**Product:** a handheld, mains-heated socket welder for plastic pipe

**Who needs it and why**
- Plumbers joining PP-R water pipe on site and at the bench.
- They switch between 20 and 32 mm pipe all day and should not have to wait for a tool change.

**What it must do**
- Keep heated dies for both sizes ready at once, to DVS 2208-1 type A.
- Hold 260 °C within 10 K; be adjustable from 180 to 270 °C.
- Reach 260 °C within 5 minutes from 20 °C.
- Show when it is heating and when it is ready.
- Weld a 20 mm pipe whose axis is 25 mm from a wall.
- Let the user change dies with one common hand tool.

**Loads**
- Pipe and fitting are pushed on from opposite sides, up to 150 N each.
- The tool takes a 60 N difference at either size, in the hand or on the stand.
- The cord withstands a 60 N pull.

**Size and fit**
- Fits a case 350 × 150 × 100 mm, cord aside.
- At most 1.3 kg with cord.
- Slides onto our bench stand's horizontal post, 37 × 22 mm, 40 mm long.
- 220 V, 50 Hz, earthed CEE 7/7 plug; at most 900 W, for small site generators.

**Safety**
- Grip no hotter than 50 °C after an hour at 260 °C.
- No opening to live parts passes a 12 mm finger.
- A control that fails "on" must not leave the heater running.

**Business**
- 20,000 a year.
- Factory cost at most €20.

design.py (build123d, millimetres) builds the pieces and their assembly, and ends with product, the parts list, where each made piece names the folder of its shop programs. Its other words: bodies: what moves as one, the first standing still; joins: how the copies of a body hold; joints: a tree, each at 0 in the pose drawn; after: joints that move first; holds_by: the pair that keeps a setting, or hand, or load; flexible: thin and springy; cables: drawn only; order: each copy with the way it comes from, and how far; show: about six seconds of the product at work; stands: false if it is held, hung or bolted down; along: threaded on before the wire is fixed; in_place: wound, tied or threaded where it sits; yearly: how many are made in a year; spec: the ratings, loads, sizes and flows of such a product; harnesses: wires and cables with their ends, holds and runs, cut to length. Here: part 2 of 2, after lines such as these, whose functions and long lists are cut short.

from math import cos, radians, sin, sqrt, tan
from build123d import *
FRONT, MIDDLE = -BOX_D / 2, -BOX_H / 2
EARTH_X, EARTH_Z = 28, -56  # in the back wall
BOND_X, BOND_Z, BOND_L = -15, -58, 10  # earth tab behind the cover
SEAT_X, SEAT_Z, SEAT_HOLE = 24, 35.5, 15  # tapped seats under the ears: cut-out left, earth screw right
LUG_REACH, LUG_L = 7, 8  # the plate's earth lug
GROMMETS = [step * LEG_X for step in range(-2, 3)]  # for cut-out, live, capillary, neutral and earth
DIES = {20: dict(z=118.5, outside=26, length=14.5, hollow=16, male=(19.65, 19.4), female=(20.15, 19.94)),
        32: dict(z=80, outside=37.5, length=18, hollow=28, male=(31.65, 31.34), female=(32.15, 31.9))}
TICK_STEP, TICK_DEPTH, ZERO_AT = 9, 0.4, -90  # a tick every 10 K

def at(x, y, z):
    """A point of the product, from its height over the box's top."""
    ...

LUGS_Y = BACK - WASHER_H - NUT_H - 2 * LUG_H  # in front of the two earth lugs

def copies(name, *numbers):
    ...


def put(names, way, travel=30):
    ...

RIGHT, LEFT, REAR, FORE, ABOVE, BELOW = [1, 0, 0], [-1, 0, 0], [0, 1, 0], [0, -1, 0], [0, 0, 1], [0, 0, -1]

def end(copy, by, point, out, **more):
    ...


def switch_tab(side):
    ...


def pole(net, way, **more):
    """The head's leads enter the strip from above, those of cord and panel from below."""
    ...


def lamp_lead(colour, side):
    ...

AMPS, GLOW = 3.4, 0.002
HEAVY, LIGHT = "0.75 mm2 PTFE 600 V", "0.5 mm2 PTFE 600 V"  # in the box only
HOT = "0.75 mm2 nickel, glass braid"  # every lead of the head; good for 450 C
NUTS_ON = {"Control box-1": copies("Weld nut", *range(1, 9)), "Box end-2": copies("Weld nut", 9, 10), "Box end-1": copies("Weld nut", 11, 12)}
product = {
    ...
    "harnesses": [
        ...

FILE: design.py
        {"name": "Plate earth", "after": "@head",
         "ends": {"plate": end("Earth lug-1", "lead", (SEAT_X + LUG_REACH, 0, SEAT_Z - LUG_L), BELOW),
                  "stud": end("Toothed washer-2", "ring M4", (EARTH_X, LUGS_Y, EARTH_Z), ABOVE, row=REAR, fitted_in_place=True),
                  "cover": end("Earth tab-1", "spade 6.3", (BOND_X, FRONT + BOND_L - 2, BOND_Z), REAR)},
         "runs": [["plate", 85, at(GROMMETS[-1], 0, 2), at(GROMMETS[-1], 0, -4), at(29, 8, -10), at(32, 15, -20), "stud"],
                  ["stud", 120, at(36, 12, -38), at(42, 8, -54), at(28, 6, -64), at(0, 11, -61), at(-18, 8, -58), "cover"]],
         "wires": [["PE", "plate.1", "stud.1", f"{HOT} green-yellow"], ["PE", "stud.1", "cover.1", f"{HEAVY} green-yellow"]]},
        {"name": "Panel feed", "after": "Bracket screw-1",
         "ends": {"strip": pole("L1", BELOW, after="Bulb screw-1"), "switch": switch_tab(1), "green": lamp_lead("Green", 1)},
         "runs": [["strip", 100, at(-34, 12, -60), at(-44, 6, -44), at(-38, 2, -28), "switch"], ["green", 45, at(-36, 2, -18), "switch"]],
         "wires": [["L1", "strip.1", "switch.1", f"{HEAVY} white", AMPS], ["L1", "green.1", "switch.1", f"{LIGHT} white", GLOW]]},
        {"name": "Switched live", "after": "Bracket screw-1",
         "ends": {"strip": pole("L2", BELOW, after="Bulb screw-1"), "switch": switch_tab(-1), "green": lamp_lead("Green", -1), "red": lamp_lead("Red", 1)},
         "runs": [["strip", 90, at(-24, 8, -62), at(-40, -6, -62), at(-40, -2, -48), "switch"],
                  ["green", 45, at(-34, 4, -36), "switch"], ["red", 40, at(-34, 4, -42), "switch"]],
         "wires": [["L2", "strip.1", "switch.1", f"{HEAVY} red", AMPS],
                   ["L2", "green.1", "switch.1", f"{LIGHT} red", GLOW], ["L2", "red.1", "switch.1", f"{LIGHT} red", GLOW]]},
        {"name": "Lamp neutral", "after": "Bracket screw-1",  # its thin ferrule lies beside the cord's in the 2.5 mm2 clamp
         "ends": {"strip": pole("N", BELOW, after="Bulb screw-1"), "red": lamp_lead("Red", -1)},
         "runs": [["strip", 90, at(-16, 12, -58), at(-34, -4, -66), at(-34, 4, -56), "red"]],
         "wires": [["N", "red.1", "strip.1", f"{LIGHT} blue", GLOW]]},
    ],
    "order": [
        put("Control box-1", ABOVE),
        put(NUTS_ON["Control box-1"][:4], BELOW, 20),
        put(NUTS_ON["Control box-1"][4:], ABOVE, 20),
        {"group": "right end", "steps": [put("Box end-1", RIGHT), put(NUTS_ON["Box end-1"], LEFT)]},
        {"group": "left end", "steps": [put("Box end-2", LEFT), put(NUTS_ON["Box end-2"], RIGHT)]},
        put("@right end", RIGHT),
        put("@left end", LEFT),
        {"group": "stand socket", "steps": [put("Lower stand channel-1", ABOVE), put("Upper stand channel-1", ABOVE)]},
        put("@stand socket", RIGHT),
        put(copies("Grommet", 1, 2, 3, 4, 5), ABOVE),
        put("Terminal strip-1", FORE, 50),
        put(copies("Strip screw", 1, 2), FORE, 50),
        put("Earth screw-1", REAR),
        put("Toothed washer-1", FORE, 50),
        put("Earth nut-1", FORE, 50),
        put("Handle-1", BELOW),
        put(copies("Handle screw", 1, 2, 3, 4), BELOW),
        put(["Mains plug-1", "Plug contacts-1"], LEFT),
        {"put": ["Cord bush-1"], "path": [[0, 0, 25], [0, -40, 0]]},
        put("Insulating pad-1", ABOVE),
        put("Shield-2", ABOVE),
        put(copies("Mica washer", 2, 4), ABOVE),
        put(copies("Foot screw", 2, 4), ABOVE),
        {"group": "head", "steps": [
            put(["Heater tube-1", *copies("Heater bead", 1, 2), *copies("Heater terminal", 1, 2)], ABOVE),
            put("Heating plate-1", ABOVE),  # cast round the heater, which is sealed and beaded afterwards
            put("Thermal cutout-1", BELOW),
            put("Earth lug-1", BELOW),
            put("Spring washer-3", BELOW),
            put("Earth screw-2", BELOW),
            put(copies("Terminal sleeve", 1, 2), BELOW)]},  # over the leads, once these are welded to the pins on the bench
        put("@head", ABOVE, 60),
        put("Toothed washer-2", FORE, 50),
        put("Earth nut-2", FORE, 50),
        put("Shield-1", FORE),
        put(copies("Mica washer", 1, 3), ABOVE),
        put(copies("Foot screw", 1, 3), ABOVE),
        put(copies("Shield screw", 1, 2), FORE),
        put(copies("Spring washer", 1, 2), REAR),
        put(copies("Shield nut", 1, 2), REAR),
        {"group": "panel", "steps": [
            put("Cover-1", FORE),
            put("Earth tab-1", REAR),
            put(["Green lamp-1", "Red lamp-1"], FORE),
            put(copies("Lamp nut", 1, 2), REAR),
            put(["Thermostat body-1", "Thermostat spindle-1"], REAR),
            put(["Bracket screw-1", "Stop screw-1"], FORE)]},
        # the tube hangs on the panel, which is held before the box meanwhile
        {"put": ["Thermostat capillary-1", "Capillary sleeve-1"], "in_place": "threaded"},
        put("Bulb screw-1", REAR),
        put("@panel", FORE, 45),
        put(copies("Cover screw", 1, 2, 3, 4), FORE),
        {"group": "dial", "steps": [put("Knob-1", FORE), put("Knob ring-1", REAR)]},
        put("@dial", FORE),
        put(["Female die 20-1", "Female die 32-1"], REAR),
        put(["Male die 20-1", "Male die 32-1"], FORE),
        put(copies("Die screw", 1, 2), FORE, 45),
    ],
    "show": [{"move": {"temperature": -20 * TICK_STEP}, "seconds": 1.5}, {"move": {"temperature": 6 * TICK_STEP}, "seconds": 2.5},
             {"light": True, "seconds": 2}],
    "spec": {"volts": 220, "watts": 750, "grams": 1050, "hot": {"Heater tube-1": 320, "Heating plate-1": 300},
             "mates": [["Female die 20-1", "M6"], ["Female die 32-1", "M6"], ["Mains plug-1", "CEE 7/7 plug"],
                       ["Upper stand channel-1", "post 37 x 22 of the maker's bench stand"],  # a loose accessory
                       *[[f"{kind} die {pipe}-1", f"DVS 2208-1 type A, {pipe} mm"] for kind in ("Male", "Female") for pipe in DIES]],
             # pipe and fitting are pushed on together from both sides; the hand takes the difference
             "loads": [{"on": "Male die 32-1", "newtons": 150, "way": REAR}, {"on": "Female die 32-1", "newtons": 150, "way": FORE},
                       {"on": "Handle-1", "newtons": 60, "way": REAR}]},
}
